**Kick-off: sensing glove for stroke patients**

A physiotherapy service that treats stroke patients at home wants a soft, wearable exoskeleton glove for the left hand. The patient does all the moving. The glove reports how far each of the five digits is bent, so that a therapist elsewhere can follow the exercises. One figure per digit is enough. Each glove is fitted to one patient, who wears it daily for months. We expect 100 a year.

Reference hand:
- 180 mm long, with a wrist 166 mm round.
- Digit diameters from thumb to little finger: 20, 20, 20, 18 and 17 mm on the first segment; 16, 18, 18, 16 and 15 mm on the last.
- Finger joints bend to 90, 100 and 70 degrees, thumb joints to 55 and 80. The wrist goes 30 degrees back and 60 forward.

The glove must not stop any of these movements, including a full fist or one finger bending alone. The palm stays free for gripping.

These hands are weak and their skin is thin:
- No more than 3 N of pull on any digit.
- No more than 3 kPa under anything that goes round the palm or arm.
- No more than 110 g in all.
- Nothing more than 20 mm thick under the wrist, which often rests on a table.
- The patient fastens it with the other hand alone.
- Skin contact to ISO 10993.

It runs 12 hours on one 3.7 V rechargeable cell, the kind our chargers and shipping papers cover. It must not work while charging. Protection is IP22, for sweat and spilt drinks.

Works cost should stay under £200, with no more than £3,000 for tools in the first year.

We have a general small-batch workshop for metal, plastics and rubber, with an electronics bench. Moulders, printing bureaus, sheet-metal firms, finishers and board houses are within a day's delivery.

**Design reasoning**

**What a fist asks of the back of the hand**

A full fist bends a finger through 90 + 100 + 70 = 260 degrees, or 4.54 rad. Anything lying along its back, about 10 mm off the joint axes, needs some 45 mm more length. That decides most of the glove.

A resistive bend strip is cheap, but it doesn't stretch, so it would have to slide the whole 45 mm. On the index finger its rear clamp would sit 26 mm behind the knuckle and end up 19 mm past it. A motion sensor on every segment avoids the sliding but gives fourteen boards to power and wire, when the therapist wants one figure per digit. I choose a clear silicone light guide on each digit, with an infrared lamp at the fingertip and a detector on the back of the hand. Bending changes how much light arrives. The guide can stretch, so it shares the 45 mm with an elastic behind it.

The guide is 13 mm wide and 5 mm thick. Its core is 3.8 mm thick with a row of shallow domes on top, and a 2 mm rim along each edge guards them. The section is 13 × 5 − 9 × 1.2 = 54 mm². The middle finger's span is 110 mm long and must give about 23 mm, or 21 %. In plain 50 Shore A silicone (2.2 MPa) that takes 2.2 × 0.21 × 54 = 25 N, which is hopeless for a weak hand. Softened with gel to 0.07 MPa it takes 0.07 × 0.21 × 54 = 0.8 N. A gel-soft end can't be gripped, though, since a 6 % squeeze gives almost no pressure. So each span is cast between two firm ends of the plain compound, and the light passes from one to the other through the same clear silicone.

Friction on the skin spreads the pull unevenly. With a slip coat I assume a coefficient of 0.3, and the wrap then multiplies the pull by e^(0.3 × 4.54) = 3.9. About 0.36 N at the rear becomes 1.4 N at the fingertip. Acting 14 mm above the end joint's axis, that is a resisting torque of about 0.02 N·m. There is no motor; the patient supplies it.

**Holding on to a weak hand**

At the fingertip an open band grips the firm end, which has a 1 mm notch in each edge so that it can't creep. The band's bore tapers 1 in 12 a side, like the finger, so the pull seats it. A saddle behind it, 12 mm wide and faced with 0.5 mm of soft silicone, stops it from cocking. An 8 mm saddle would press half as hard again, and a bare one would set a hard edge on thin skin. On the first segment a second band only guides the strip, with 0.25 mm of play on each side. Every window stands 0.4 mm clear of the core, because touching the core costs light.

The bands must spring onto the finger, so they are PA12, printed from powder and nearly as strong across the layers as along them. There are seven different bands, and moulds for those alone would use up the £3,000. The knuckle clamps and the lamp and detector housings don't spring, so they are filament-printed in PETG. The light guides and their firm ends are cast in ten small shut moulds for the reference hand; hands of other lengths need more.

The rear needs an anchor. A plate strapped round the palm would separate finger movement from wrist movement, but it would take the palm that the memo wants free. I anchor to the wrist instead. From each knuckle clamp a 0.6 mm silicone cord runs to a stud on a wrist strap, and the clamp travels 20 to 27 mm in a fist. The price is that 30 degrees of wrist movement adds up to 3 mm to the guide's own stretch, so the fingers must be measured with the wrist as it was calibrated. The clamps are 21.3 mm over their buttons, narrow enough to pass each other.

The strap is silicone sheet, 22 mm wide and 1.5 mm thick, cut to each patient. It closes at 163 mm on a 166 mm wrist: 2.2 MPa × 0.018 × 1.5 / 26.4 mm = 2.3 kPa on average. Over 166 × 22 mm that presses with 8.4 N. At a friction of 0.6 it holds 5 N, against 1.9 N from all five cords. Its ends lap under the thumb side, where one thumb presses the tail over a coned stud. The studs are tough printed resin. A limp tinted silicone film, 0.5 mm thick and bonded to three of them, hangs over the guides' rear ends and carries no load.

**Light, leads and the box under the wrist**

Lamp and detector are standard 3 mm parts on small end boards. Clear silicone fills the gap ahead of each, and a 0.2 mm film bonds each housing to its firm end, so no air gap remains. The detector sits 2.2 mm down its bore and has a built-in daylight filter. The lamps are pulsed at 12 mA, and calibration sets the pulse width for each digit.

Four 0.6 mm leads serve each digit, twenty in all. The lamp leads run one down each side of the finger, fixed at the outer band and free in the inner one. All of them go down the little-finger side, most with a hanging loop to feed a fist. I estimate at least 16 mm to spare in a fist, and only about 3 mm with the wrist fully bent as well.

A Bluetooth module on the main board is to send the readings out; like the charger and the regulator, it isn't drawn. The electronics go under the forearm, set back from the heel of the hand. Laying the 20 mm wide cell beside the board would widen the 43 mm case to 63 mm, on a wrist 57 mm wide. So the 7 mm cell lies between the wrist and the 44 × 28 mm board. Case and lid are printed PA12, 15.6 mm together, and a broad keeper threads them on the strap.

A 350 mAh cell stores 3.7 × 0.35 = 1.295 Wh. At a mean of 0.075 W that lasts 17.3 hours. A 250 mAh cell would be 2 mm thinner, but its 12.3 hours leave no reserve for ageing. The charger reaches the cell only with the slide switch off.

**Putting it together and repairing it**

The firm ends are cast first and the span onto them. Clamp and bands are threaded on wet with alcohol, then the saddles are primed and their facings, of soft silicone adhesive, cured in place against a tapered PTFE pin. The potted housings are bonded in last. Cell, board and switch knob go into the case, the strap through its keeper, and the studs into the strap. Each cord is tied shorter than it lies, to stay taut with the hand open. The digits plug in, the lid closes on two M2 screws, and the film goes on last. To change a digit, I take off the lid, slide its plug out of the socket, lift out its grommet, and untie its cord.

**Against the memo**

- Bending of each digit: to be tested. Friction parts closing from opening by about 5 mm of stretch at half a fist, so each direction has its own calibration table.
- Free movement: missed at the very end of a fist. The lamp ends stand 9.5 to 14.5 mm past the fingertips and meet the palm shortly before it closes. That is the price of feeding light in line. Each lamp end must be shortened until it stops behind its fingertip, with a flat surface-mounted lamp for the 3 mm one; the light it feeds in has to be measured. The 3 mm that the leads have to spare with the wrist bent are to be tested too.
- One finger alone: to be tested. I expect only about 0.35 mm between neighbouring bands.
- Free palm: no band crosses it, but one lead loops under the thumb. To be tried with real grips.
- 3 N on a digit: to be tested. It is 1.4 N at a friction of 0.3, and about 2.8 N if the slip coat wears and friction reaches 0.5: the wrap then multiplies the pull by 9.7, though the guide stretches further and the pull at the rear falls to 0.29 N. A wrist bent 60 degrees forward as well lengthens the cord's way over it by some 25 to 30 mm. By estimate the fingertip then feels about 2 N with a fresh coat, but 4 N at a friction of 0.5. So a guide must be replaced before its friction reaches 0.4. Spans of 0.13 MPa on 0.8 mm cords are about 1.8 times as stiff and would pull 5 N. The friction of a worn coat has to be measured, and whether such soft spans and cords still draw back fully has to be tested.
- 3 kPa at the wrist: missed. It is 2.3 kPa on average, but at the strap's lower corners, of 18 mm radius, it is 2.2 × 0.018 × 1.5 / 18 mm = 3.3 kPa. The strap must be cut longer: closed at 164 mm it would press 2.2 kPa there and still hold 3.3 N. Also to be tested under the stud feet and the keeper. The finger bands press harder, most of all under their saddles in a fist, and need a wearing test on thin skin, even with the wide, soft-faced saddles.
- 110 g: met by estimate, at 96 g.
- 20 mm under the wrist: met, at 18.3 mm from the keeper's skin face to the lid.
- One-handed fastening: to be tested with patients.
- ISO 10993: to be tested on the finished pieces.
- Daily wear for months: not shown. Spans, cords and leads need a bending test over the number of fists expected in that time.
- 12 hours on one 3.7 V cell: to be tested. The sum gives 17.3 hours with a new cell, and at 80 % capacity 3.7 × 0.35 × 0.8 / 0.075 = 13.8 hours. A 250 mAh cell would be down to 9.9 hours by then.
- No use while charging: met by the switch wiring.
- IP22: to be tested. Lipped lid, grommets, socket bung and switch shutter shed drips, but there is no gasket.
- Cost and tools: not costed. Printing, simple casting moulds, flat-cut sheet and stock electronic parts serve them. Before release, parts and labour must be priced against the £200, and the ten moulds, with those for other hand lengths, against the £3,000.

The model that follows still has the long lamp ends and the tight strap. They must be put right before any patient gets a glove.

design.py (build123d, millimetres) builds the pieces and their assembly, and ends with product, the parts list, where each made piece names the folder of its shop programs. Its other words: bodies: what moves as one, the first standing still; joins: how the copies of a body hold; joints: a tree, each at 0 in the pose drawn; springs: their two ends; cables: drawn only; order: each copy with the way it comes from, and how far; show: about six seconds of the product at work; stands: false if it is held, hung or bolted down; mounted: what a wall, door or bench holds; prop: only held or worked on; slings: cloth or cord fast to two bodies; bends: pressed aside as the other moves; yearly: how many are made in a year; spec: the ratings, loads, sizes and flows of such a product; drives: what moves each axis. Part 1 of 2:

FILE: design.py
"""Soft optical hand-rehabilitation glove: five silicone light guides that read how far each digit bends."""

import functools
import math
from collections import namedtuple

from build123d import *


# Hand coordinates: x along the hand, z out of its back, the thumb toward -y. POSE lays the forearm level over the floor.
POSE = Pos(Z=-33) * Rot(Y=-14)
WRIST = Pos(-6.5, 4, 75.5) * Rot(Z=4) * Rot(Y=14) * Rot(X=12)

# ---- Digits
# knuckle: centre of the first joint; aim: yaw, pitch and roll of the strip behind it; links: lengths of the phalanges;
# bends: the strip's angle over each joint; sizes: the finger's diameter at its two rings; root: from the strip's root face to the knuckle;
# clamp: from the root face; inner: ring from the knuckle; outer, tip: ring and tip face from the end joint;
# lenses: first station, pitch and count on the soft span.
Digit = namedtuple("Digit", "knuckle aim links bends sizes root clamp inner outer tip lenses")
DIGITS = {
    "Thumb": Digit((59.5, -42.5, 50.5), (-19, 32, 71), (32, 27), (-8, -11), (20, 16), 55, 13, 17, 16, 27, (23.5, 9.8, 8)),
    "Index": Digit((91.5, -21.5, 80), (-3, 5, 18), (43, 23, 22), (0, 12, 5), (20, 18), 42, 16, 32, 9, 27, (24, 9.9, 10)),
    "Middle": Digit((90.5, 0, 88.5), (4, 5, 8), (47, 25, 22), (2, 13, 4), (20, 18), 45, 13, 37.5, 9, 25, (28, 10.5, 10)),
    "Ring": Digit((87, 19.5, 81.5), (10, 5, -9), (44, 27, 22), (-2, 16, 8), (18, 16), 43, 13, 33, 9, 25, (28.5, 11, 9)),
    "Little": Digit((84, 41, 74), (10, 5, -38), (35, 17, 20), (0, 3, 6), (17, 15), 53, 13, 26, 9, 20, (27, 10, 9)),
}
FINGERS = ("Index", "Middle", "Ring", "Little")

# ---- Light guide: a soft span between two firm ends, all of one clear silicone, so that the light passes their seams.
# The ends are the plain compound (50 Shore A, 2.2 MPa): they sit in the knuckle clamp and the outer ring, and carry the housings.
# The span is that compound softened with gel (0.07 MPa, stretches 300 %) and cured onto the ends. It runs through the inner ring, is only
# ever pulled, over its whole section, and has a clear slip coat, with which it slides on the skin at a friction of about 0.3
# A fist asks for 44 to 49 more (thumb 31): the elastic gives 22 to 27 (20), and the span the rest. The pull is 0.14 N with the hand open;
# in a fist it is 0.4 N at the clamp and, with that friction, 1.4 N at the outer ring.
# Friction parts closing from opening by 5 of stretch at half a fist, so each way has its own calibration table. The elastics cross the wrist,
# where 30 degrees add 3 of stretch at most, an eighth of a fist's: the fingers are measured with wrist and thumb base as they were calibrated.
STRIP_W, STRIP_T = 13, 5
CHANNEL_W, CORE_T = 9, 3.8  # two rims guard the lenses and run in the rings
LAND = 2  # full thickness at the two optical faces
LENS_D, LENS_H = 7, 1.1
ROOT_LENS, TIP_LENS = 12.5, 9.5  # from the optical face; only the longer ends have one
BEND_REACH = (12, 10, 3)  # half the length of the curve over each joint
OPTIC_Z = 2  # height of the optical axis
FORK_L, HOOK_L, HOOK_W = 6, 1.5, 0.8
END_BAR, TIP_W = 1.5, 11.4
SEAM_DEPTH, SEAM_LAND = 3, 0.4  # the seam is an arc: the firm end runs out in a horn along each edge of the span
WAIST, WAIST_R, SQUEEZE = 1, 0.5, 0.3  # clamp and outer ring sit in a rounded notch in each edge of a firm end and squeeze its rims
BOND_T = 0.2  # clear adhesive on primer, between a firm end and its housing
RELIEF = 0.4  # every window stands clear of the core, which would lose light where it is touched

# ---- Finger rings
RING_L, RING_WALL, SLIDE_PLAY = 5, 1.5, 0.25
BRIDGE_R, BLEND_R = 1, 0.8
NECK = 1.5  # from the strip to the finger at the inner ring
RING_GAP, RING_GRIP = 10, 0.6  # opening on the palm side, and how much smaller the bore is than the finger
FLARE = (0.35, 1.2)  # the bore's mouths are eased for the skin: how much, and how far in
TAPER = 1 / 12  # a side, of the fingertip and of the outer ring's bore: the strip's pull seats the ring
SADDLE_L, SADDLE_W, SADDLE_T = 4, 12, 1  # under the strip, behind the outer ring: it keeps the band from cocking into the finger
FACING_T = 0.5  # soft silicone between the saddle and the skin
EYE_D, EYE_HOLE, EYE_Y = 4, 2, 9.8
EYE_Z = {"inner": 1, "outer": -1}
WEB_Y, WEB_FOOT, WEB_HOLE, WEB_HOLE_AT = 10.8, 30, 1.2, (8, -2.2)  # a pierced web runs from each inner eyelet down to the band, at this angle

# ---- Knuckle clamp. Its buttons are set close, 21.3 over both, so that each passes its neighbours when one finger bends alone
CLAMP_L, CLAMP_HALF, CLAMP_WALL = 8, 7.75, 1.5
BUTTON_D, BUTTON_T, BUTTON_CROWN, STALK_D, STALK_L = 7.6, 1.7, 0.6, 3.6, 1.2

# ---- Elastics: clear silicone cord of 30 Shore A, hitched round a stud's collar and tied to both buttons of a clamp
CORD_D, KNOT_D = 0.6, 0.9
HITCH_SPLAY = 55  # the legs leave the hitch this far to each side of the stud's front
# stud: the one that it is hitched to, and its layer on the collar; short: how much shorter each leg is tied than it lies, which keeps it taut
# with straight fingers and the wrist 30 degrees back; travel: of the clamp in a fist.
Elastic = namedtuple("Elastic", "stud layer short travel")
ELASTICS = {"Thumb": Elastic(0, 0, 9, 20), "Index": Elastic(0, 1, 18, 27), "Middle": Elastic(1, 1, 16, 24), "Ring": Elastic(2, 1, 15, 22), "Little": Elastic(4, 1, 11, 23)}
TRAVEL_BACK = 4  # the strips stand at their free length; the open hand's pull lengthens them by this much

# ---- End housings
POD_W, POD_H, POD_Z = CHANNEL_W, 8.6, 2.6
ROOT_L, ROOT_BEVEL, TIP_L, TIP_BEVEL = 14, 1.5, 8, 0.6
CAP_T, CAP_BEVEL = 2.5, 2
CAP_SPIGOT, CAP_HOLE = 1.2, 2.5
LEAD_IN = 0.3
OPTIC_D, OPTIC_L, OPTIC_BORE = 3, 5.2, 3.1  # T-1 package
FLANGE_D, FLANGE_T, FLANGE_BORE = 3.8, 1, 4.2
LEG_D, LEG_L, LEG_PITCH, LEG_HOLE = 0.5, 1.4, 2.54, 0.8  # legs cropped after soldering
LAMP_SETBACK, DETECTOR_SETBACK = 0.2, 2.2  # the detector lies in the shade of its bore
END_W, END_H, END_T, END_BEVEL, END_PLAY = 6.8, 6.4, 0.8, 0.9, 0.2  # end board
PAD_Y, PAD_Z, PAD_HOLE = 1.8, 2.4, 0.5  # its two lead holes, from the optical axis

# ---- Wrist strap, of 50 Shore A. Stations run from the top of the wrist toward the little finger.
# It closes 2 % shorter than the wrist is round and presses it with 2.3 kPa: friction holds 5 N, and the five elastics pull 1.9 N in a fist.
STRAP_W, STRAP_T, LAP_GAP = 22, 1.5, 0.2
WRIST_HALF, WRIST_TOP, WRIST_LOW, TOP_R, LOW_R = 28.3, 21.5, -21, 24, 18
TAIL_L, TONGUE_ANGLE, CLOSURE_ANGLE = 2, 54, 30  # its ends lap under the thumb side, opposite the leads, so that it opens right out
STUD_FIRST, STUD_PITCH, STUDS = -16, 12, 5
VENT_D, VENT_X, VENT_FIRST, VENT_PITCH, VENTS = 2, 7.2, -25, 9.5, 7
SLOT_AT, SLOT_L, SLOT_W = -33.5, 13, 2.5
SIZE_PITCH, SIZE_HOLES = 6, (-1, 0)  # cut to each patient: one looser hole for a swollen wrist, and no tighter one
HEAD_D, HEAD_T, COLLAR_D, COLLAR_H = 10, 2, 6, 2.1
SHANK_D, FOOT_D, FOOT_T = 4, 7, 1
ACORN_D, ACORN_H, ACORN_TIP = 5.6, 2.8, 2.4  # the closing stud's coned head stretches a hole by 40 %

# ---- Cover: a limp film that carries nothing. Its place on the hand, its outline in the flat, and the two folds in which it drapes:
# side, where the fold begins on the rear edge, its heading, radius and angle.
COVER = Pos(0, 6, 104.8) * Rot(Y=-17) * Rot(X=10)
COVER_T, COVER_CORNER, COVER_POINT = 0.5, 6, 0.5
COVER_REAR = ((-10, -53), (-3, -44), (-1, -34), (-1, 0), (-6, 22), (-8.5, 28), (-12.5, 32))
COVER_FRONT = ((42, -63), (46.5, -12), (43, 37))
COVER_FOLDS = ((-1, -44, 26, 15, 46), (1, 2, -20, 20, 36))
DAB_STUDS, DAB_D, DAB_AHEAD = (1, 2, 3), 3.5, 2.4  # its rear edge is bonded on these studs' heads

# ---- Control unit under the wrist, set back from the heel of the hand, drip-proof
BOARD_L, BOARD_W, BOARD_T, BOARD_R, BOARD_Z = 44, 28, 1, 2, 9.6
CASE_AT, CASE_WALL, CASE_FLOOR, CASE_PLAY, CASE_H = (-16, 10.5), 1.6, 1.3, 0.3, 14.4
ROOM_Y = (-16.8, 23)  # past the board lie the knob's guide on one side and the plugs on the other
LID_T, LIP_T, LIP_H, LIP_PLAY = 1.2, 1.2, 1.3, 0.2
KEEPER_Y, KEEPER_W, KEEPER_T, KEEPER_GAP, KEEPER_LAND, KEEPER_SQUEEZE = -7.5, 20, 1.2, 1.5, 8, 0.35
SCREWS, SCREW_L, SCREW_HOLE, BOSS_D = ((18.8, 3), (-18.8, -10)), 8, 2.4, 6
INSERT_D, INSERT_L, INSERT_HOLE_L = 3, 4, 5.5
POST_D, POST_BORE, POST_FLOOR = 6.4, 4.6, 3
CELL_AT, CELL, TAPE = (-0.6, 1), (32, 20, 7), (24, 14, 0.5)  # 702030 pouch cell with its protection board
SOCKET_PITCH, SOCKET_Y = 7.9, 10.6
SH_PITCH, SH_BACK, SH_MOUTH, SH_H, SH_NOSE, SH_GRIP, SH_TIGHT = 1, 1.7, 2.6, 2.9, 3, 2.6, 0.04  # JST SH, side entry, friction lock
GROMMET_BORE, GROMMET_NECK, GROMMET_D, GROMMET_LIP, GROMMET_Z, GROMMET_TIGHT = 2, 4, 6, 1.2, 11.1, 0.3
USB_AT, USB_W, USB_L, USB_H, USB_GRIP = (19.7, -6.5), 8.94, 6.8, 3.2, (13, 7)  # USB Type-C receptacle, and room for a plug's 12.35 x 6.5 grip
USB_HOLLOW, USB_TONGUE, BUNG_HEAD, BUNG_NOSE, BUNG_TIGHT = (8.34, 2.56), (6.7, 0.7), (11.6, 5.6, 2.8), 5, 0.1
SWITCH_AT, SWITCH_BODY, SWITCH_THROW, LEVER = (8, -11.6), (6.7, 2.6, 1.4), 1.5, (1.3, 1.5, 1)  # PCM12
SWITCH_FRONT, KNOB, SHUTTER, KNOB_PLAY, PRONG_CLEAR = 1.6, (4, 3.4, 2.6), (13, 1, 5.2), 0.25, 0.5
CELL_SOCKET_AT, NOTCH_X, NOTCH = (-0.5, -10.3), -11, (4, 2.6)

# ---- Leads: stranded, in silicone. Black silicone adhesive holds them in the tip housings, outer eyelets, caps and grommets
WIRE_D, PAIR_PITCH = 0.6, 0.75

C, LOW, HIGH = Align.CENTER, Align.MIN, Align.MAX


# ---------------------------------------------------------------- places along a digit
def depth(d):
    """From the finger's axis to the strip's underside."""
    return NECK + d.sizes[0] / 2


def bone(d, k):
    """Place of link k at its joint, X along it. Link 0 lies behind the knuckle, link -1 is the last."""
    yaw, pitch, roll = d.aim
    place = Pos(d.knuckle) * Rot(Z=yaw) * Rot(Y=pitch) * Rot(X=roll)
    for i in range(k % (len(d.links) + 1)):
        place = place * Pos(X=d.links[i - 1] if i else 0) * Rot(Y=d.bends[i])
    return place


def over(d, k, x):
    """Place on the strip's underside, x past the joint of link k."""
    return bone(d, k) * Pos(x, 0, depth(d))


def root_end(d):
    """On the strip's root face, looking away from the strip."""
    return over(d, 0, -d.root) * Rot(Z=180)


def tip_end(d):
    return over(d, -1, d.tip)


def on_clamp(d):
    return over(d, 0, d.clamp - d.root)


def optic(setback):
    """Place of a lamp or detector in its housing: on the end board, Z toward the strip."""
    return Location(Plane((setback + OPTIC_L, 0, OPTIC_Z), x_dir=(0, -1, 0), z_dir=(-1, 0, 0)))


def course(d):
    """The strip's underside from root face to tip face, as (length, angle) of straights and arcs."""
    spans, legs, used = (d.root, *d.links[:-1], d.tip), [], 0
    for span, bend, reach in zip(spans, d.bends, BEND_REACH):
        half = math.tan(math.radians(bend / 2))
        legs += [(span - used + depth(d) * half - reach, 0), (reach * math.radians(bend) / half if bend else 2 * reach, bend)]
        used = reach - depth(d) * half
    return legs + [(spans[-1] - used, 0)]


def length(legs):
    return sum(run for run, _ in legs)


def station(legs, s):
    """Place s along a path of straights and arcs that starts along X and curves toward -Z."""
    place = Location()
    for k, (run, bend) in enumerate(legs):
        step = s if s <= run or k == len(legs) - 1 else run
        if bend:
            radius = run / math.radians(bend)
            place = place * Pos(Z=-radius) * Rot(Y=bend * step / run) * Pos(Z=radius)
        else:
            place = place * Pos(X=step)
        s -= step
        if abs(s) < 1e-9:
            break
    return place


def band(legs, start, end, low, high):
    """Side view of a layer that follows such a path, between two stations and two heights."""
    marks = [(start, 0)]
    for k, (_, bend) in enumerate(legs):
        if bend:
            marks += [(length(legs[:k]), 0)] * (k > 0) + [(length(legs[: k + 1]), bend)]
    marks += [(end, 0)] * (not legs[-1][1])
    spot = lambda s, z: tuple((station(legs, s) * Pos(Z=z)).position)[::2]
    with BuildSketch(Plane.XZ) as side:
        with BuildLine():
            for z in (low, high):
                for (a, _), (b, bend) in zip(marks, marks[1:]):
                    if bend:
                        ThreePointArc(spot(a, z), spot((a + b) / 2, z), spot(b, z))
                    else:
                        Line(spot(a, z), spot(b, z))
            for s in (start, end):
                Line(spot(s, low), spot(s, high))
        make_face()
    return side.sketch


# ---------------------------------------------------------------- sensing strips
@functools.cache
def lens():
    """Origin on the strip's underside."""
    radius = (LENS_D**2 / 4 + LENS_H**2) / (2 * LENS_H)
    with BuildPart() as dome:
        with BuildSketch(Plane.XZ):
            with Locations((0, CORE_T + LENS_H - radius)):
                Circle(radius)
            with Locations((0, CORE_T - 0.4)):
                Rectangle(LENS_D, LENS_D, align=(LOW, LOW), mode=Mode.INTERSECT)
        revolve(axis=Axis.Z)
    return dome.part


@functools.cache
def horns():
    """In plan, what a firm end takes from the span. Origin on the seam's deepest point, X into the span."""
    radius = ((STRIP_W / 2 - SEAM_LAND) ** 2 + SEAM_DEPTH**2) / (2 * SEAM_DEPTH)
    with BuildSketch() as plan:
        with Locations((SEAM_DEPTH, 0)):
            Rectangle(2 * SEAM_DEPTH, STRIP_W, align=(HIGH, C))
        with Locations((radius, 0)):
            Circle(radius, mode=Mode.SUBTRACT)
    return plan.sketch


def seams(d):
    """Stations of the two seams: at the clamp's front face, and at the outer ring's rear face."""
    return d.clamp + CLAMP_L / 2, length(course(d)) - d.tip + d.outer - RING_L / 2


@functools.cache
def make_strip(name):
    """The soft span. Origin under the middle of the root face, X toward the fingertip."""
    d = DIGITS[name]
    legs, (start, end), (first, pitch, count) = course(d), seams(d), d.lenses
    with BuildPart() as strip:
        extrude(band(legs, start - 1, end + 1, 0, STRIP_T), STRIP_W / 2, both=True)
        extrude(band(legs, start - 2, end + 2, CORE_T, STRIP_T + 1), CHANNEL_W / 2, both=True, mode=Mode.SUBTRACT)
        with Locations(*[station(legs, first + k * pitch) for k in range(count)]):
            add(lens())
        for seam in (station(legs, start), station(legs, end) * Rot(Z=180)):
            extrude(seam * Pos(Z=-1) * horns(), STRIP_T + 2, mode=Mode.SUBTRACT)
    return strip.part


def firm_end(back, grip, long, lens_at):
    """What both ends share. Origin under the optical face, X toward the span; a clamp or ring of that length sits at grip."""
    seam = grip + long / 2
    with BuildPart() as end:
        with BuildSketch():
            with Locations((-back, 0)):
                Rectangle(back + seam, STRIP_W, align=(LOW, C))
            with Locations((seam, 0)):
                add(horns())
            with Locations((grip, 0)), GridLocations(0, STRIP_W, 1, 2):
                RectangleRounded(long, 2 * WAIST, WAIST_R, mode=Mode.SUBTRACT)
        extrude(amount=STRIP_T)
        with Locations((LAND, 0, CORE_T)):
            Box(2 * seam, CHANNEL_W, STRIP_T, align=(LOW, C, LOW), mode=Mode.SUBTRACT)
        if lens_at + LENS_D / 2 < seam - 1:
            with Locations((lens_at, 0, 0)):
                add(lens())
    return end.part


@functools.cache
def fork_room():
    """In plan, the room in the root fork ahead of its hooks: the housing and the adhesive round it."""
    with BuildSketch() as plan:
        with Locations((BOND_T, 0)):
            Rectangle(FORK_L - HOOK_L + BOND_T, POD_W + 2 * BOND_T, align=(HIGH, C))
        fillet(plan.vertices().group_by(Axis.X)[-1], WAIST_R)
    return plan.sketch


@functools.cache
def make_root_end(clamp):
    """A fork with a hook at the end of each cheek holds the detector's housing; the knuckle clamp sits that far ahead."""
    with BuildPart() as end:
        add(firm_end(FORK_L, clamp, CLAMP_L, ROOT_LENS))
        with BuildSketch():
            add(fork_room())
            Rectangle(FORK_L + 1, POD_W - 2 * HOOK_W, align=(HIGH, C))
        extrude(amount=STRIP_T, mode=Mode.SUBTRACT)
    return end.part


@functools.cache
def make_tip_end(overhang):
    """A shut frame with a rib on each cheek holds the lamp's housing; the outer ring sits that far behind."""
    back = TIP_L + END_BAR
    with BuildPart() as end:
        add(firm_end(back, overhang, RING_L, TIP_LENS))
        with BuildSketch():
            with Locations((BOND_T, 0)):
                Rectangle(TIP_L, POD_W - 2 * HOOK_W, align=(HIGH, C))
            with Locations((-HOOK_L, 0)):
                Rectangle(TIP_L - HOOK_L, POD_W, align=(HIGH, C))
            for side in (1, -1):  # the frame narrows toward its end, and so leads the rings on
                Polygon(*[(LAND, side * STRIP_W / 2), (LAND, side * STRIP_W), (-back - 1, side * STRIP_W), (-back, side * TIP_W / 2)][::side], align=None)
        extrude(amount=STRIP_T, mode=Mode.SUBTRACT)
        with Locations((-TIP_L, 0, CORE_T)):  # the leads turn back over the end bar
            Box(2 * END_BAR, STRIP_W, STRIP_T, align=(HIGH, C, LOW), mode=Mode.SUBTRACT)
    return end.part


def firm_ends(d):
    """The two ends of a digit's strip, in the strip's coordinates."""
    legs = course(d)
    return make_root_end(d.clamp), station(legs, length(legs)) * Rot(Z=180) * make_tip_end(d.tip - d.outer)


GRIPPING = (STRIP_W - 2 * WAIST, STRIP_T - SQUEEZE)
RUNNING = (STRIP_W + 2 * SLIDE_PLAY, STRIP_T + 2 * SLIDE_PLAY)


def window(wide, high, long):
    """The way for the strip through a clamp or ring: it bears on the rims only, and has a lead-in at both ends."""
    with BuildPart() as way_through:
        with BuildSketch(Plane.YZ):
            with Locations((0, STRIP_T / 2)):
                Rectangle(wide, high)
                Rectangle(CHANNEL_W, STRIP_T + 2 * RELIEF)
        extrude(amount=long, both=True)
        for end in (1, -1):
            with BuildSketch(Plane((end * (long / 2 - LEAD_IN), 0, STRIP_T / 2), x_dir=(0, 1, 0), z_dir=(end, 0, 0))):
                Rectangle(wide, high)
            extrude(amount=2 * LEAD_IN, taper=-45)
    return way_through.part


@functools.cache
def make_ring(kind, sizes):
    """An open finger ring with a bridge for the strip and two eyelets. Origin on the strip's underside, X along the finger.
    An outer ring grips the strip, and hands its pull to the finger through a tapered bore and a saddle."""
    outer = kind == "outer"
    centre, finger, taper = -(NECK + sizes[0] / 2), sizes[outer] / 2, TAPER * outer
    bore, axis = finger - RING_GRIP / 2, Axis((0, 0, centre), (1, 0, 0))
    with BuildPart() as ring:
        with BuildSketch(Plane.YZ) as face:
            with Locations((0, STRIP_T / 2)):
                RectangleRounded(*(size + 2 * RING_WALL for size in RUNNING), BRIDGE_R)
            with Locations((0, centre)):
                Circle(bore + RING_WALL)
                Rectangle(STRIP_W, -centre, align=(C, LOW))
            with Locations((0, EYE_Z[kind])):
                SlotCenterToCenter(2 * EYE_Y, EYE_D)
            fillet([v for v in face.vertices() if abs(v.Y - EYE_Z[kind] - EYE_D / 2) + abs(abs(v.X) - RUNNING[0] / 2 - RING_WALL) < 1e-6], BLEND_R)
            if not outer:
                y, z = ((bore + RING_WALL) * f(math.radians(WEB_FOOT)) for f in (math.cos, math.sin))
                Polygon((-y, centre + z), (y, centre + z), (WEB_Y, EYE_Z[kind]), (-WEB_Y, EYE_Z[kind]), align=None)
                with Locations((0, WEB_HOLE_AT[1])), GridLocations(2 * WEB_HOLE_AT[0], 0, 2, 1):
                    Circle(WEB_HOLE / 2, mode=Mode.SUBTRACT)
            with Locations((0, EYE_Z[kind])), GridLocations(2 * EYE_Y, 0, 2, 1):
                Circle(EYE_HOLE / 2, mode=Mode.SUBTRACT)
            with Locations((0, centre)):
                Circle(bore - taper * RING_L / 2, mode=Mode.SUBTRACT)
                Rectangle(RING_GAP, 2 * bore, align=(C, HIGH), mode=Mode.SUBTRACT)
            fillet([v for v in face.vertices() if abs(abs(v.X) - RING_GAP / 2) < 1e-6], 0.4)
        extrude(amount=RING_L / 2, both=True)
        chamfer([e for e in ring.edges().filter_by(GeomType.CIRCLE) if e.is_closed and abs(e.radius - EYE_HOLE / 2) < 1e-6], LEAD_IN)
        chamfer([e for e in ring.edges().filter_by(Axis.X, reverse=True) if e.center().Z > STRIP_T], LEAD_IN)
        with BuildSketch(Plane.XY.offset(centre)):  # the bore
            seat = [(x, bore - taper * x + ease) for x, ease in ((RING_L / 2, FLARE[0]), (RING_L / 2 - FLARE[1], 0), (FLARE[1] - RING_L / 2, 0), (-RING_L / 2, FLARE[0]))]
            Polygon((-RING_L / 2, 0), (RING_L / 2, 0), *seat, align=None)
        revolve(axis=axis, mode=Mode.SUBTRACT)
        add(window(*(GRIPPING if outer else RUNNING), RING_L), mode=Mode.SUBTRACT)
        if outer:
            rear = -RING_L / 2 - SADDLE_L
            with BuildPart(mode=Mode.PRIVATE) as saddle:
                with BuildSketch(Plane.XY.offset(centre)):
                    Polygon(*[(x, finger - taper * x + up) for x, up in ((rear - 1, FACING_T), (1, FACING_T), (1, FACING_T + SADDLE_T), (rear - 1, FACING_T + SADDLE_T))], align=None)
                revolve(axis=axis)
                with BuildSketch(Plane.XY.offset(centre)):
                    RectangleRounded(-rear, SADDLE_W, SADDLE_W / 4, align=(HIGH, C))
                extrude(amount=-centre, mode=Mode.INTERSECT)
                fillet(saddle.edges().filter_by(Axis.Z, reverse=True), 0.3)
            add(saddle.part)
    return ring.part


@functools.cache
def make_saddle_facing(size):
    """Soft silicone adhesive, cured under a primed saddle against a tapered pin. Origin on the finger's axis, in the middle of the outer ring."""
    rear = -RING_L / 2 - SADDLE_L
    with BuildPart() as facing:
        with BuildSketch():
            Polygon(*[(x, size / 2 - TAPER * x + up) for x, up in ((rear - 1, 0), (-RING_L / 2, 0), (-RING_L / 2, FACING_T), (rear - 1, FACING_T))], align=None)
        revolve(axis=Axis.X)
        with BuildSketch():
            RectangleRounded(-rear, SADDLE_W, SADDLE_W / 4, align=(HIGH, C))
        extrude(amount=size, mode=Mode.INTERSECT)
    return facing.part


@functools.cache
def make_knuckle_clamp():
    """A sleeve that grips the strip's rims, with a domed button on each side for the elastic."""
    under, crown = CLAMP_HALF + STALK_L, CLAMP_HALF + STALK_L + BUTTON_T
    with BuildPart() as button:
        with BuildSketch(Plane.XY.offset(STRIP_T / 2)) as half:
            with BuildLine():
                Polyline((0, crown), (0, CLAMP_HALF), (STALK_D / 2, CLAMP_HALF), (STALK_D / 2, under), (BUTTON_D / 2, under), (BUTTON_D / 2, crown - BUTTON_CROWN))
                TangentArc((0, crown), (BUTTON_D / 2, crown - BUTTON_CROWN), tangent=(1, 0))
            make_face()
            fillet(half.vertices().group_by(Axis.X)[-1], 0.5)
        revolve(axis=Axis((0, 0, STRIP_T / 2), (0, 1, 0)))
    with BuildPart() as clamp:
        with BuildSketch(Plane.YZ):
            with Locations((0, STRIP_T / 2)):
                RectangleRounded(2 * CLAMP_HALF, GRIPPING[1] + 2 * CLAMP_WALL, 0.8)
        extrude(amount=CLAMP_L / 2, both=True)
        chamfer([e for f in clamp.faces().filter_by(Axis.X) for e in f.edges()], LEAD_IN)
        add(window(*GRIPPING, CLAMP_L), mode=Mode.SUBTRACT)
        add(button.part)
        mirror(button.part, Plane.XZ)
    return clamp.part


def octagon(wide, high, bevel):
    with BuildSketch() as outline:
        Rectangle(wide, high)
        chamfer(outline.vertices(), bevel)
    return outline.sketch


def across(x):
    """Plane across a housing, on its middle, x behind the face that meets the strip."""
    return Plane((x, 0, POD_Z), x_dir=(0, 1, 0), z_dir=(1, 0, 0))


def housing(long, bevel, setback, notch):
    """Origin on the strip's underside at its optical face, X away from the strip."""
    shoulder = setback + OPTIC_L
    with BuildPart() as pod:
        extrude(across(0) * octagon(POD_W, POD_H, bevel), long)
        extrude(across(shoulder) * octagon(END_W + 2 * END_PLAY, END_H + 2 * END_PLAY, END_BEVEL), long, mode=Mode.SUBTRACT)
        front, *_, back = pod.faces().filter_by(Axis.X).sort_by(Axis.X)
        chamfer(front.edges() + back.inner_wires()[0].edges(), LEAD_IN)
        with Locations(optic(setback)):
            Cylinder(OPTIC_BORE / 2, shoulder, align=(C, C, LOW), mode=Mode.SUBTRACT)
            Cylinder(FLANGE_BORE / 2, FLANGE_T + 0.2, align=(C, C, LOW), mode=Mode.SUBTRACT)
            with Locations((0, 0, FLANGE_T + 0.2)):
                Cone(FLANGE_BORE / 2, OPTIC_BORE / 2, (FLANGE_BORE - OPTIC_BORE) / 2, align=(C, C, LOW), mode=Mode.SUBTRACT)
            with Locations((0, PAD_Z, 0)):  # room for the solder of the two leads
                Box(2 * PAD_Y + 1.4, 1.4, 0.5, align=(C, C, LOW), mode=Mode.SUBTRACT)
        with Locations((notch, 0, 0)), GridLocations(0, POD_W, 1, 2):  # notches for the strip's hooks
            Box(HOOK_L, 2 * HOOK_W, STRIP_T, align=(LOW, C, LOW), mode=Mode.SUBTRACT)
    return pod.part


@functools.cache
def make_root_housing():
    return housing(ROOT_L, ROOT_BEVEL, DETECTOR_SETBACK, FORK_L - HOOK_L)


@functools.cache
def make_tip_housing():
    return housing(TIP_L, TIP_BEVEL, LAMP_SETBACK, 0)


@functools.cache
def make_housing_cap():
    """Shuts the root housing against room light; both leads leave through its hole. Its nose lifts the cover as it slides back under it."""
    with BuildPart() as cap:
        extrude(octagon(POD_W, POD_H, ROOT_BEVEL), CAP_T)
        chamfer(cap.edges().group_by(Axis.Z)[-1], CAP_BEVEL)
        extrude(octagon(END_W, END_H, END_BEVEL), -CAP_SPIGOT)
        Cylinder(CAP_HOLE / 2, 3 * CAP_T, mode=Mode.SUBTRACT)
        chamfer(cap.edges().group_by(Axis.Z)[0], LEAD_IN)
    return cap.part


@functools.cache
def make_end_board():
    """Origin on the optical axis; the lamp or detector stands on its top."""
    with BuildPart() as board:
        extrude(Pos(0, POD_Z - OPTIC_Z) * octagon(END_W, END_H, END_BEVEL), END_T)
        with GridLocations(LEG_PITCH, 0, 2, 1):
            Hole(LEG_HOLE / 2)
        with Locations((0, PAD_Z)), GridLocations(2 * PAD_Y, 0, 2, 1):
            Hole(PAD_HOLE / 2)
    return board.part


@functools.cache
def make_optic():
    """T-1 package of the lamp and the phototransistor."""
    with BuildPart() as part:
        Cylinder(FLANGE_D / 2, FLANGE_T, align=(C, C, LOW))
        Cylinder(OPTIC_D / 2, OPTIC_L - OPTIC_D / 2, align=(C, C, LOW))
        with Locations((0, 0, OPTIC_L - OPTIC_D / 2)):
            Sphere(OPTIC_D / 2)
        with GridLocations(LEG_PITCH, 0, 2, 1):
            Cylinder(LEG_D / 2, LEG_L, align=(C, C, HIGH))
    return part.part


@functools.cache
def make_potting(setback):
    """Clear silicone closes the air gap over the dome. It is run into the loose housing, bore upward and open, degassed and cured flush."""
    with BuildPart() as fill:
        with Locations((0, 0, OPTIC_L - OPTIC_D / 2)):
            Cylinder(OPTIC_BORE / 2, OPTIC_D / 2 + setback, align=(C, C, LOW))
            Sphere(OPTIC_D / 2, mode=Mode.SUBTRACT)
    return fill.part


@functools.cache
def make_root_bond():
    """Spread in the open fork before the housing goes in; the rest escapes above and below. Origin as the root end's.
    The two cheeks and their hooks take a tug on the detector's leads, 20 N or more, before it reaches the optical face."""
    with BuildPart() as film:
        with BuildSketch():
            add(fork_room())
            with BuildSketch(mode=Mode.SUBTRACT) as pod:
                Rectangle(FORK_L, POD_W, align=(HIGH, C))
                chamfer(pod.vertices(), LEAD_IN)
        extrude(amount=STRIP_T)
    return film.part


@functools.cache
def make_tip_bond():
    """Spread on the optical face before the frame is drawn over the housing. Origin as the tip end's."""
    with BuildPart() as film:
        Box(BOND_T, POD_W - 2 * HOOK_W, STRIP_T, align=(LOW, C, LOW))
    return film.part


@functools.cache
def make_tip_potting():
    """Black adhesive fills the tip housing behind the lamp board: it covers every conductor and holds the two leads."""
    back = LAMP_SETBACK + OPTIC_L + END_T
    with BuildPart() as fill:
        extrude(across(back) * octagon(END_W + 2 * END_PLAY, END_H + 2 * END_PLAY, END_BEVEL), TIP_L - back)
        with Locations(optic(LAMP_SETBACK)):
            with GridLocations(LEG_PITCH, 0, 2, 1):
                Cylinder(LEG_D / 2, LEG_L, align=(C, C, HIGH), mode=Mode.SUBTRACT)
            with Locations((0, PAD_Z)), GridLocations(2 * PAD_Y, 0, 2, 1):
                Cylinder(WIRE_D / 2, TIP_L, align=(C, C, HIGH), mode=Mode.SUBTRACT)
    return fill.part


@functools.cache
def make_lead_potting(hole, long, wide=1, high=1):
    """Adhesive in a hole along X, round that many leads across and high. It keeps a pull away from their solder and crimps."""
    with BuildPart() as fill:
        with BuildSketch(Plane.YZ):
            Circle(hole / 2)
            with GridLocations(PAIR_PITCH, PAIR_PITCH, wide, high):
                Circle(WIRE_D / 2, mode=Mode.SUBTRACT)
        extrude(amount=long / 2, both=True)
    return fill.part


# ---------------------------------------------------------------- wrist strap and cover
def strap_course():
    """The strap's inner face: from its tail up the thumb side, over the wrist, under it, and on to its tongue inside the tail."""
    lap, arc = STRAP_T + LAP_GAP, lambda radius, angle: (radius * math.radians(angle), angle)
    side = WRIST_TOP - TOP_R - WRIST_LOW - LOW_R
    return [(TAIL_L, 0), arc(LOW_R, 90), (side + lap, 0), arc(TOP_R, 90), (2 * (WRIST_HALF - TOP_R), 0), arc(TOP_R, 90), (side, 0),
            arc(LOW_R, 90), (2 * (WRIST_HALF - LOW_R), 0), arc(LOW_R - lap, TONGUE_ANGLE)]


STRAP = strap_course()
middle_of = lambda k: length(STRAP[:k]) + STRAP[k][0] / 2
closure_on = lambda k: length(STRAP[:k]) + STRAP[k][0] * CLOSURE_ANGLE / STRAP[k][1]
STRAP_TOP, TAIL_HOLE, TONGUE_HOLE = middle_of(4), closure_on(1), closure_on(9)
STRAP_START = Pos(Z=WRIST_TOP) * Rot(Z=90) * station(STRAP, STRAP_TOP).inverse()
STUD_STATIONS = [STRAP_TOP + STUD_FIRST + k * STUD_PITCH for k in range(STUDS)]
SHANK_STATIONS = [TONGUE_HOLE, *STUD_STATIONS, *[TAIL_HOLE + k * SIZE_PITCH for k in SIZE_HOLES]]
VENT_STATIONS = [STRAP_TOP + VENT_FIRST + k * VENT_PITCH for k in range(VENTS)]


def on_strap(s):
    """Place on the strap's inner face in wrist coordinates, X along the strap, Z outward."""
    return STRAP_START * station(STRAP, s)


@functools.cache
def make_wrist_strap():
    with BuildPart() as strap:
        extrude(STRAP_START * band(STRAP, 0, length(STRAP), 0, STRAP_T), STRAP_W / 2, both=True)
        for s in SHANK_STATIONS:
            with Locations(on_strap(s) * Pos(Z=STRAP_T / 2)):
                Cylinder(SHANK_D / 2, STRAP_T + 1.8 * LAP_GAP, mode=Mode.SUBTRACT)
        with Locations(*[on_strap(s) for s in VENT_STATIONS]), GridLocations(0, 2 * VENT_X, 1, 2):
            Cylinder(VENT_D / 2, 3 * STRAP_T, mode=Mode.SUBTRACT)
        with BuildSketch(Plane(on_strap(STRAP_TOP + SLOT_AT))):
            SlotOverall(SLOT_L, SLOT_W, rotation=90)
        extrude(amount=2 * STRAP_T, both=True, mode=Mode.SUBTRACT)
    return strap.part


STUD_FOOT = ((0, -FOOT_T), (FOOT_D / 2 - LEAD_IN, -FOOT_T), (FOOT_D / 2, -LEAD_IN), (SHANK_D / 2, -0.1))
STUD_TOP = STRAP_T + COLLAR_H + HEAD_T


@functools.cache
def make_stud():
    """Its foot is buttoned through the strap, and an elastic goes round its collar. Origin on the strap's inner face."""
    neck = STRAP_T + COLLAR_H
    with BuildPart() as stud:
        with BuildSketch(Plane.XZ) as half:
            Polygon(*STUD_FOOT, (SHANK_D / 2, STRAP_T), (COLLAR_D / 2, STRAP_T), (COLLAR_D / 2, neck), (HEAD_D / 2, neck), (HEAD_D / 2, STUD_TOP), (0, STUD_TOP), align=None)
            fillet(half.vertices().group_by(Axis.X)[-1], 0.8)
        revolve(axis=Axis.Z)
    return stud.part


@functools.cache
def make_closing_stud():
    """It stays in the tongue, and one thumb presses the tail down over its coned head."""
    grip = 2 * STRAP_T + LAP_GAP
    with BuildPart() as stud:
        with BuildSketch(Plane.XZ) as half:
            Polygon(*STUD_FOOT, (SHANK_D / 2, grip), (ACORN_D / 2, grip), (ACORN_D / 2, grip + 0.8), (ACORN_TIP / 2, grip + ACORN_H), (0, grip + ACORN_H), align=None)
            fillet([v for v in half.vertices() if v.X > 0.1 and v.Y > grip + 0.1], 0.6)
            fillet([v for v in half.vertices() if abs(v.X - ACORN_D / 2) + abs(v.Y - grip) < 1e-6], 0.2)
        revolve(axis=Axis.Z)
    return stud.part


def elastic_seat(name):
    """The middle of its turn round the stud's collar, in the clamp's coordinates."""
    stud, layer, *_ = ELASTICS[name]
    return on_clamp(DIGITS[name]).inverse() * WRIST * on_strap(STUD_STATIONS[stud]) * Pos(Z=STRAP_T + COLLAR_H / 2 + (layer - 0.5) * CORD_D)


ELASTIC_EYES = [Vector(0, side * (CLAMP_HALF + STALK_L / 2), STRIP_T / 2) for side in (1, -1)]


HITCH_R = (COLLAR_D + CORD_D) / 2


@functools.cache
def elastic_legs(name):
    """From the knot at each button, along the clamp and the root fork, and under the stud's head to the hitch."""
    seat, fork, legs = elastic_seat(name), -DIGITS[name].clamp - FORK_L, []
    x, y, _ = seat.inverse().position
    front = seat * Rot(Z=math.degrees(math.atan2(y, x)))
    for side, eye in zip((1, -1), ELASTIC_EYES):
        knot = front * Rot(Z=side * HITCH_SPLAY) * Pos(X=HITCH_R) * Rot(Z=-side * HITCH_SPLAY)
        rim = (knot * Pos(X=HEAD_D / 2 - CORD_D)).position
        beside = lambda x, y: Vector(x, side * y, eye.Z + (rim.Z - eye.Z) * x / rim.X)
        corner, cheek = beside(-CLAMP_L / 2 - CORD_D, abs(eye.Y)), beside(fork - CORD_D, (STRIP_W + CORD_D) / 2 + 0.1)
        with BuildLine() as leg:
            FilletPolyline(eye + (corner - eye).normalized() * (STALK_D / 2 + CORD_D), corner, *[cheek] * (cheek.Z > -1.6), rim, knot.position, radius=3 * CORD_D)
        legs.append(leg.wire())
    return legs


@functools.cache
def make_elastic(name):
    """Origin as the clamp's. The hitch is a shut ring, tight on the collar, and cannot pass the stud's head when the glove is off."""
    with BuildPart() as cord:
        with Locations(elastic_seat(name)):
            Torus(HITCH_R, CORD_D / 2)
        for leg, eye in zip(elastic_legs(name), ELASTIC_EYES):
            with Locations(leg @ 0, leg @ 1):
                Sphere(KNOT_D / 2)
            with BuildSketch(Plane(leg @ 0, z_dir=leg % 0)):
                Circle(CORD_D / 2)
            sweep(path=leg)
            with Locations(Pos(eye) * Rot(X=90)):
                Torus((STALK_D + CORD_D) / 2, CORD_D / 2)
    return cord.part


@functools.cache
def cover_blank():
    with BuildSketch() as blank:
        with BuildLine():
            for k in range(0, len(COVER_REAR) - 1, 2):
                ThreePointArc(COVER_REAR[k : k + 3])
            ThreePointArc(COVER_FRONT)
            Line(COVER_REAR[0], COVER_FRONT[0])
            Line(COVER_REAR[-1], COVER_FRONT[-1])
        make_face()
        fillet(blank.vertices().sort_by(Axis.X)[-2:], COVER_CORNER)
        fillet(blank.vertices().sort_by(Axis.X)[:2], COVER_POINT)
    return blank.face()


FOLDS = [(Pos(Y=y) * Rot(Z=heading + side * 90), radius, angle) for side, y, heading, radius, angle in COVER_FOLDS]  # X points out over each fold


def draped(point):
    """Where a point of the blank lies once the film hangs over its folds."""
    for place, radius, angle in FOLDS:
        x, y, _ = (place.inverse() * Pos(point)).position
        if x > 0:
            legs = [((radius + COVER_T / 2) * math.radians(angle), angle), (0, 0)]
            return (place * Pos(Z=COVER_T / 2) * station(legs, x) * Pos(0, y, -COVER_T / 2)).position
    return point


@functools.cache
def under_cover(far=100):
    """All that lies beneath the film."""
    with BuildPart() as block:
        Box(2 * far, 2 * far, far / 2, align=(C, C, HIGH))
        for place, radius, angle in FOLDS:
            legs = [(radius * math.radians(angle), angle), (far, 0)]
            extrude(place * band(legs, 0, length(legs), 0, far), 2 * far, both=True, mode=Mode.SUBTRACT)
    return block.part


@functools.cache
def make_cover():
    """Origin on the underside of its middle panel, at the rear edge."""
    with BuildSketch() as plan:
        with BuildLine():
            for edge in cover_blank().edges():
                steps = 4 + round(edge.length / 2)
                Spline([tuple(draped(edge @ (k / steps)))[:2] for k in range(steps + 1)])
        make_face()
    prism = Solid.extrude(Pos(Z=1) * plan.face(), (0, 0, -40))
    with BuildPart() as cover:
        add(Solid.thicken(Shell([f for face in under_cover().faces() if (part := face & prism) for f in part.faces()]), COVER_T))
    return cover.part


@functools.cache
def make_cover_dab(stud):
    """Adhesive between a stud's head and the film, in the cover's coordinates."""
    with BuildPart() as dab:
        with Locations(COVER.inverse() * WRIST * on_strap(STUD_STATIONS[stud]) * Pos(0, -DAB_AHEAD, STUD_TOP)):
            Cylinder(DAB_D / 2, HEAD_D, align=(C, C, LOW))
        add(under_cover(), mode=Mode.INTERSECT)
    return dab.part


# ---------------------------------------------------------------- control unit
CASE = Pos(*CASE_AT, WRIST_LOW - STRAP_T + KEEPER_SQUEEZE / 2) * Rot(Y=180)  # in wrist coordinates; its Z points away from the arm
ROOM_L, ROOM_R = BOARD_L + 2 * CASE_PLAY, BOARD_R + CASE_PLAY
BOARD_TOP = BOARD_Z + BOARD_T
SOCKET_XS = [(k - 2) * SOCKET_PITCH for k in range(len(DIGITS))]
SOCKETS = [Pos(x, SOCKET_Y, BOARD_TOP) for x in SOCKET_XS]  # mouths toward +Y
CELL_SOCKET = Pos(*CELL_SOCKET_AT, BOARD_TOP) * Rot(Z=90)
USB = Pos(*USB_AT, BOARD_TOP) * Rot(Z=-90)
USB_MOUTH = USB * Pos(0, USB_L / 2, USB_H / 2)
SWITCH = Pos(*SWITCH_AT, BOARD_TOP) * Rot(Z=180)
GROMMETS = [Pos(x, ROOM_Y[1] + CASE_WALL / 2, GROMMET_Z) * Rot(Z=90) for x in SOCKET_XS]  # X outward
GROMMET_L, NOTCH_W = CASE_WALL + 2 * GROMMET_LIP, GROMMET_NECK - GROMMET_TIGHT
SHUTTER_Y, SHUTTER_Z = SWITCH_AT[1] - ROOM_Y[0] - KNOB_PLAY, CASE_H - BOARD_TOP - KNOB_PLAY  # its outer face and its top, from the switch
SLOT = (SHUTTER[0] + SWITCH_THROW + 2 * KNOB_PLAY, SHUTTER[1] + 2 * KNOB_PLAY)
KNOB_WAY = KNOB[0] + SWITCH_THROW + 2 * KNOB_PLAY


def room(grown=0):
    """The case's inside in plan, grown all round."""
    with BuildSketch() as outline:
        with Locations((0, sum(ROOM_Y) / 2)):
            RectangleRounded(ROOM_L + 2 * grown, ROOM_Y[1] - ROOM_Y[0] + 2 * grown, ROOM_R + grown)
    return outline.sketch


@functools.cache
def make_case():
    ledge = BOARD_W / 2 - 1.7
    with BuildPart() as case:
        extrude(room(CASE_WALL), CASE_H)
        fillet(case.edges().group_by(Axis.Z)[0], 1)
        with BuildPart(mode=Mode.PRIVATE) as keeper:  # one smooth loop for the strap, flat and broad toward the skin
            with Locations((CASE_AT[0], KEEPER_Y, CASE_FLOOR)):
                Box(STRAP_W + 1 + 2 * KEEPER_T, KEEPER_W, CASE_FLOOR + KEEPER_GAP + KEEPER_T, align=(C, C, HIGH))
            fillet(keeper.edges(), 1)
            with Locations((CASE_AT[0], KEEPER_Y, 0)):
                Box(STRAP_W + 1, 2 * KEEPER_W, KEEPER_GAP, align=(C, C, HIGH), mode=Mode.SUBTRACT)
            with BuildSketch(Plane.YZ.offset(CASE_AT[0])):  # a land between two ramps pinches the strap
                with Locations((KEEPER_Y, -KEEPER_GAP)):
                    Trapezoid(KEEPER_LAND + 2, KEEPER_GAP - STRAP_T + KEEPER_SQUEEZE, 20, align=(C, LOW))
            extrude(amount=(STRAP_W + 1) / 2, both=True)
        add(keeper.part)
        extrude(Pos(Z=CASE_FLOOR) * room(), CASE_H, mode=Mode.SUBTRACT)
        chamfer(case.faces().sort_by(Axis.Z)[-1].inner_wires()[0].edges(), LEAD_IN)
        with BuildSketch(Plane.XY.offset(CASE_FLOOR)):  # the board lies on two bosses, three ribs, and a wall that parts the cell from the plugs
            with Locations(*SCREWS):
                Circle(BOSS_D / 2)
            with Locations((0, ROOM_Y[0])), GridLocations(14, 0, 3, 1):
                Rectangle(1.2, -ROOM_Y[0] - ledge, align=(C, LOW))
            with Locations((0, ledge)):
                Rectangle(ROOM_L, 1.2, align=(C, LOW))
        extrude(amount=BOARD_Z - CASE_FLOOR)
        with Locations(*[(x, y, BOARD_Z) for x, y in SCREWS]):
            Hole(INSERT_D / 2, INSERT_HOLE_L)
        with Locations((SWITCH_AT[0], ROOM_Y[0], CASE_FLOOR)):  # a pocket guides the knob's shutter on both faces
            Box(SLOT[0] + 2, -ROOM_Y[0] - BOARD_W / 2 - CASE_PLAY, CASE_H - CASE_FLOOR, align=(C, LOW, LOW))
        with Locations(SWITCH * Pos(0, SHUTTER_Y + KNOB_PLAY, SHUTTER_Z - SHUTTER[2] - KNOB_PLAY)):
            Box(*SLOT, CASE_H, align=(C, HIGH, LOW), mode=Mode.SUBTRACT)
        with Locations(SWITCH):  # ways for the knob and the USB socket, which the lid closes from above
            Box(KNOB_WAY, 20, CASE_H, align=(C, LOW, LOW), mode=Mode.SUBTRACT)
        with Locations(USB):
            Box(USB_W + 2 * CASE_PLAY, 20, CASE_H, align=(C, LOW, LOW), mode=Mode.SUBTRACT)
        with Locations(USB_MOUTH):
            Box(USB_GRIP[0], CASE_WALL, USB_GRIP[1], align=(C, LOW, C), mode=Mode.SUBTRACT)
        with BuildSketch(*[Plane(at * Plane.YZ.location) for at in GROMMETS]):  # a notch for each grommet
            Circle(NOTCH_W / 2)
            Rectangle(NOTCH_W, CASE_H, align=(C, LOW))
        extrude(amount=CASE_WALL, both=True, mode=Mode.SUBTRACT)
    return case.part

@functools.cache
def make_lid():
    """Origin on its underside. Its lip stands inside the case's wall, its teeth close the notches, and its two posts press the board onto the bosses."""
    post, below = CASE_H - BOARD_TOP, Pos(Z=-CASE_H)
    with BuildPart() as lid:
        extrude(room(CASE_WALL), LID_T)
        fillet(lid.edges().group_by(Axis.Z)[-1], 0.8)
        extrude(room(-LIP_PLAY), -LIP_H)
        chamfer(lid.edges().group_by(Axis.Z)[0], LEAD_IN)
        extrude(room(-LIP_PLAY - LIP_T), -LIP_H, mode=Mode.SUBTRACT)
        with Locations((SWITCH_AT[0], ROOM_Y[0], 0)):  # the lip leaves room for the knob's pocket and the grommets
            Box(SLOT[0] + 2 + 2 * LIP_PLAY, 2 * LIP_T, LIP_H, align=(C, LOW, HIGH), mode=Mode.SUBTRACT)
        with Locations(*[(x, ROOM_Y[1], 0) for x in SOCKET_XS]):
            Box(GROMMET_D + 2 * LIP_PLAY, 2 * LIP_T, LIP_H, align=(C, HIGH, HIGH), mode=Mode.SUBTRACT)
            Box(NOTCH_W - 2 * LIP_PLAY, CASE_WALL, CASE_H - GROMMET_Z - NOTCH_W / 3, align=(C, LOW, HIGH))
        with Locations(*[below * at * Rot(Y=90) for at in GROMMETS]):
            Cylinder(NOTCH_W / 2, 2 * CASE_WALL, mode=Mode.SUBTRACT)
        with Locations((SWITCH_AT[0], ROOM_Y[0], 0)):
            Box(KNOB_WAY - 2 * LIP_PLAY, CASE_WALL, post - KNOB[2] - 2 * KNOB_PLAY, align=(C, HIGH, HIGH))
        with Locations(below * USB_MOUTH * Pos(Z=USB_H / 2 + 0.1)):
            Box(USB_W + 2 * CASE_PLAY, USB_L, USB_H, align=(C, HIGH, HIGH), mode=Mode.SUBTRACT)
            Box(USB_W + 2 * (CASE_PLAY - LIP_PLAY), CASE_WALL, post - USB_H, align=(C, HIGH, LOW))
        with Locations(below * USB_MOUTH):
            Box(USB_GRIP[0], CASE_WALL, USB_GRIP[1], align=(C, LOW, C), mode=Mode.SUBTRACT)
        with Locations(*SCREWS):
            Cylinder(POST_D / 2, post, align=(C, C, HIGH))
            with Locations((0, 0, LID_T)):
                CounterBoreHole(SCREW_HOLE / 2, POST_BORE / 2, LID_T + post - POST_FLOOR)
    return lid.part


@functools.cache
def make_grommet():
    """Along X, with its groove in the case's wall."""
    with BuildPart() as grommet:
        with Locations(Rot(Y=90)):
            Cylinder(GROMMET_D / 2, GROMMET_L)
            fillet(grommet.edges().filter_by(GeomType.CIRCLE), 0.5)
            Cylinder(GROMMET_D / 2, CASE_WALL, mode=Mode.SUBTRACT)
            Cylinder(GROMMET_NECK / 2, CASE_WALL)
            Cylinder(GROMMET_BORE / 2, GROMMET_L, mode=Mode.SUBTRACT)
    return grommet.part


@functools.cache
def make_main_board():
    with BuildPart() as board:
        with BuildSketch():
            RectangleRounded(BOARD_L, BOARD_W, BOARD_R)
            with Locations((NOTCH_X, -BOARD_W / 2)):  # the cell's leads come up here
                RectangleRounded(NOTCH[0], 2 * NOTCH[1], 1, mode=Mode.SUBTRACT)
            with Locations(*SCREWS):
                Circle(SCREW_HOLE / 2, mode=Mode.SUBTRACT)
        extrude(amount=BOARD_T)
    return board.part


@functools.cache
def make_block(size, radius):
    """The pouch cell and its foam tape."""
    with BuildPart() as block:
        with BuildSketch():
            RectangleRounded(*size[:2], radius)
        extrude(amount=size[2])
    return block.part


@functools.cache
def make_socket(pins):
    """JST SH side-entry header, mouth toward +Y, with a slot for the plug's key."""
    with BuildPart() as socket:
        with Locations((0, SH_MOUTH, 0)):
            Box(pins * SH_PITCH + 2, SH_BACK + SH_MOUTH, SH_H, align=(C, HIGH, LOW))
            with Locations((0, 0, 0.5)):
                Box(pins * SH_PITCH + 0.4, SH_NOSE, 1.9, align=(C, HIGH, LOW), mode=Mode.SUBTRACT)
                Box(pins * SH_PITCH + 1.2, SH_NOSE, 0.6, align=(C, HIGH, LOW), mode=Mode.SUBTRACT)
    return socket.part


@functools.cache
def make_plug(pins):
    """JST SH housing with its two pull ears, as it sits in its header."""
    with BuildPart() as plug:
        with Locations((0, SH_MOUTH, 0.5)):
            Box(pins * SH_PITCH + 0.4 + SH_TIGHT, SH_NOSE, 1.9, align=(C, HIGH, LOW))
            Box(pins * SH_PITCH + 1.2, SH_NOSE, 0.6, align=(C, HIGH, LOW))
        with Locations((0, SH_MOUTH, 0.1)):
            Box(pins * SH_PITCH + 1.2, SH_GRIP, SH_H - 0.1, align=(C, LOW, LOW))
        with Locations((0, SH_MOUTH + SH_GRIP, 0.1)):
            Box(pins * SH_PITCH + 3, 1, SH_H - 0.1, align=(C, HIGH, LOW))
    return plug.part


@functools.cache
def make_usb_socket():
    with BuildPart() as usb:
        with BuildSketch(Plane.XZ.offset(-USB_L / 2)):
            with Locations((0, USB_H / 2)):
                RectangleRounded(USB_W, USB_H, 1.2)
        extrude(amount=USB_L)
        with BuildSketch(Plane.XZ.offset(-USB_L / 2)):
            with Locations((0, USB_H / 2)):
                RectangleRounded(*USB_HOLLOW, 1)
                Rectangle(*USB_TONGUE, mode=Mode.SUBTRACT)
        extrude(amount=6.2, mode=Mode.SUBTRACT)
    return usb.part


@functools.cache
def make_usb_bung():
    """Origin on the socket's mouth. Its head covers the gap round the socket and stands out far enough to pinch."""
    with BuildPart() as bung:
        with BuildSketch(Plane.XZ):
            RectangleRounded(*BUNG_HEAD[:2], 2)
        extrude(amount=-BUNG_HEAD[2])
        fillet(bung.edges().group_by(Axis.Y)[-1], 0.6)
        with BuildSketch(Plane.XZ):
            RectangleRounded(*(size + BUNG_TIGHT for size in USB_HOLLOW), 1)
            Rectangle(*(size + 2 * BUNG_TIGHT for size in USB_TONGUE), mode=Mode.SUBTRACT)
        extrude(amount=BUNG_NOSE)
    return bung.part


@functools.cache
def make_power_switch():
    with BuildPart() as body:
        with Locations((0, SWITCH_FRONT, 0)):
            Box(*SWITCH_BODY, align=(C, HIGH, LOW))
        with Locations((0, 1, 0.2)):
            Box(LEVER[0] + SWITCH_THROW, 1, LEVER[2], align=(C, LOW, LOW), mode=Mode.SUBTRACT)
    return body.part


@functools.cache
def make_switch_lever():
    with BuildPart() as lever:
        with Locations((SWITCH_THROW / 2, 1, 0.2)):
            Box(LEVER[0], LEVER[1] + SWITCH_FRONT - 1, LEVER[2], align=(C, LOW, LOW))
    return lever.part


@functools.cache
def make_switch_knob():
    """A shutter that runs in the case's pocket and keeps the opening covered, with a ribbed grip outside and two prongs for the lever inside.
    Origin on the board, at the switch."""
    with BuildPart() as knob:
        with Locations((0, SHUTTER_Y, SHUTTER_Z)):
            Box(*SHUTTER, align=(C, HIGH, HIGH))
        chamfer(knob.edges().filter_by(Axis.Z), KNOB_PLAY)
        with BuildSketch(Plane.XY.offset(KNOB_PLAY)) as plan:
            with Locations((0, SWITCH_FRONT + PRONG_CLEAR)):
                Rectangle(KNOB[0], SHUTTER_Y + KNOB[1] - SWITCH_FRONT - PRONG_CLEAR, align=(C, LOW))
                Rectangle(LEVER[0] + KNOB_PLAY, LEVER[1] - PRONG_CLEAR + 2 * KNOB_PLAY, align=(C, LOW), mode=Mode.SUBTRACT)
            chamfer(plan.vertices().group_by(Axis.Y)[0] + plan.vertices().group_by(Axis.Y)[-1], KNOB_PLAY)
            with Locations((0, SHUTTER_Y + KNOB[1])), GridLocations(1.6, 0, 2, 1):
                Circle(0.35, mode=Mode.SUBTRACT)
        extrude(amount=KNOB[2])
    return knob.part


@functools.cache
def make_lid_screw():
    """ISO 7045 M2 x 8."""
    with BuildPart() as screw:
        with BuildSketch(Plane.XZ):
            Polygon((0, -SCREW_L), (0.75, -SCREW_L), (1, 0.25 - SCREW_L), (1, 0), (2, 0), (2, 0.7), (1.2, 1.6), (0, 1.6), align=None)
        revolve(axis=Axis.Z)
        with Locations((0, 0, 1.6)), PolarLocations(0, 2, angular_range=180):
            Box(2, 0.5, 1, align=(C, C, HIGH), mode=Mode.SUBTRACT)
    return screw.part


@functools.cache
def make_lid_insert():
    """Brass heat-set insert M2 x 4."""
    with BuildPart() as insert:
        Cylinder(INSERT_D / 2, INSERT_L, align=(C, C, HIGH))
        Hole(1)
    return insert.part


# ---------------------------------------------------------------- the wearer's hand, which the glove only works on
# Sections: x, centre y and z, half width, half height, roll, fullness above and below.
FOREARM = ((-48, -7, 0.8, 36, 22.8, 0, 2.1, 3), (-36, -5, 0.8, 34, 22.4, 0, 2.1, 3), (-24, -2.5, 0.8, 31.5, 22, 0, 2.1, 3), (-12, 0, 0.6, 29, 21.7, 0, 2, 3.2),
           (0, 0.2, 0.6, 28.8, 21.7, 0, 2, 3.2), (12, 0.1, 0.6, 28.9, 21.7, 0, 2, 3.2))
PALM = ((22, 6, 72, 32, 22, 4, 2.2, 2.8), (40, 7, 72.5, 37, 21, -3, 2.3, 2.8), (58, 8, 74, 40, 18.5, -6, 2.3, 2.8), (74, 9, 76, 41, 16, -7, 2.3, 3),
        (87, 9.5, 78.5, 40, 13, -7, 2.3, 3), (98, 9, 79, 36, 9, -6, 2.3, 2.6), (106, 7, 79, 30, 4, -5, 2, 2))
THENAR = ((6, -9, 72, 15, 13, 60, 2, 2), (22, -17, 69, 20, 17, 65, 2, 2), (42, -25, 66, 24, 15.5, 62, 2, 2), (60, -31, 65, 26, 12, 58, 2, 2),
          (74, -31, 69.5, 21, 10, 55, 2, 2), (88, -26.5, 76, 13.5, 9, 50, 2, 2), (102, -24, 77.5, 10.5, 8, 45, 2, 2), (116, -22.5, 78, 7, 6, 45, 2, 2))
KNUCKLE_SWELL, THUMB_BASE, THUMB_BASE_R = 0.5, (14, -13, 74), 12
WRIST_JOINT, WRIST_R = WRIST * Pos(X=20), 28


def section(x, y, z, wide, high, roll, above, below):
    """A rounded outline across X; a fullness of 2 is an ellipse."""
    power = lambda v, n: math.copysign(abs(v) ** (2 / n), v)
    turns = [(k + 0.5) * math.pi / 10 for k in range(20)]
    points = [(0, wide * power(math.cos(t), n := above if t < math.pi else below), high * power(math.sin(t), n)) for t in turns]
    return Pos(x, y, z) * Rot(X=roll) * Face(Wire(Edge.make_spline(points, periodic=True, parameters=list(range(21)))))


@functools.cache
def make_knuckle(name):
    with BuildPart() as ball:
        Sphere(DIGITS[name].sizes[0] / 2 + KNUCKLE_SWELL)
    return ball.part


@functools.cache
def make_phalanx(name, k):
    """Origin on its joint, X along it."""
    d = DIGITS[name]
    inner, outer, span = d.sizes[0] / 2, d.sizes[1] / 2, d.links[k - 1]
    last = k == len(d.links)
    last_joint = outer + TAPER * d.outer
    start = inner + KNUCKLE_SWELL if k == 1 else last_joint if last else inner
    end = (last_joint - TAPER * span) / (1 - TAPER) if last else last_joint if k == len(d.links) - 1 else inner
    with BuildPart() as link:
        with BuildSketch():
            with BuildLine():
                cupped = k == 1 and name in FINGERS
                CenterArc((0, 0), start, 0 if cupped else 90, 90)
                if last:
                    Line((0, start), (span - end, end))
                    CenterArc((span - end, 0), end, 0, 90)
                else:
                    seat = [(d.inner - RING_L, inner), (d.inner + RING_L, inner)] if k == 1 else []
                    Polyline((0, start), *seat, (span, end))
                    CenterArc((span, 0), end, 90, 90)
                Line((start if cupped else -start, 0), (span if last else span - end, 0))
            make_face()
        revolve(axis=Axis.X)
    return link.part


@functools.cache
def make_thumb_base():
    with BuildPart() as ball:
        with Locations(THUMB_BASE):
            Sphere(THUMB_BASE_R)
    return ball.part


@functools.cache
def make_metacarpal():
    thumb = DIGITS["Thumb"]
    girth, reach = thumb.sizes[0] / 2 + KNUCKLE_SWELL, Vector(THUMB_BASE) - Vector(thumb.knuckle)
    with BuildPart() as link:
        with Locations(Plane(thumb.knuckle, z_dir=reach)):
            Cone(girth - 0.2, girth + 1, reach.length, align=(C, C, LOW))
        add(make_thumb_base(), mode=Mode.SUBTRACT)
        with Locations(bone(thumb, 1)):
            add(make_phalanx("Thumb", 1), mode=Mode.SUBTRACT)
    return link.part
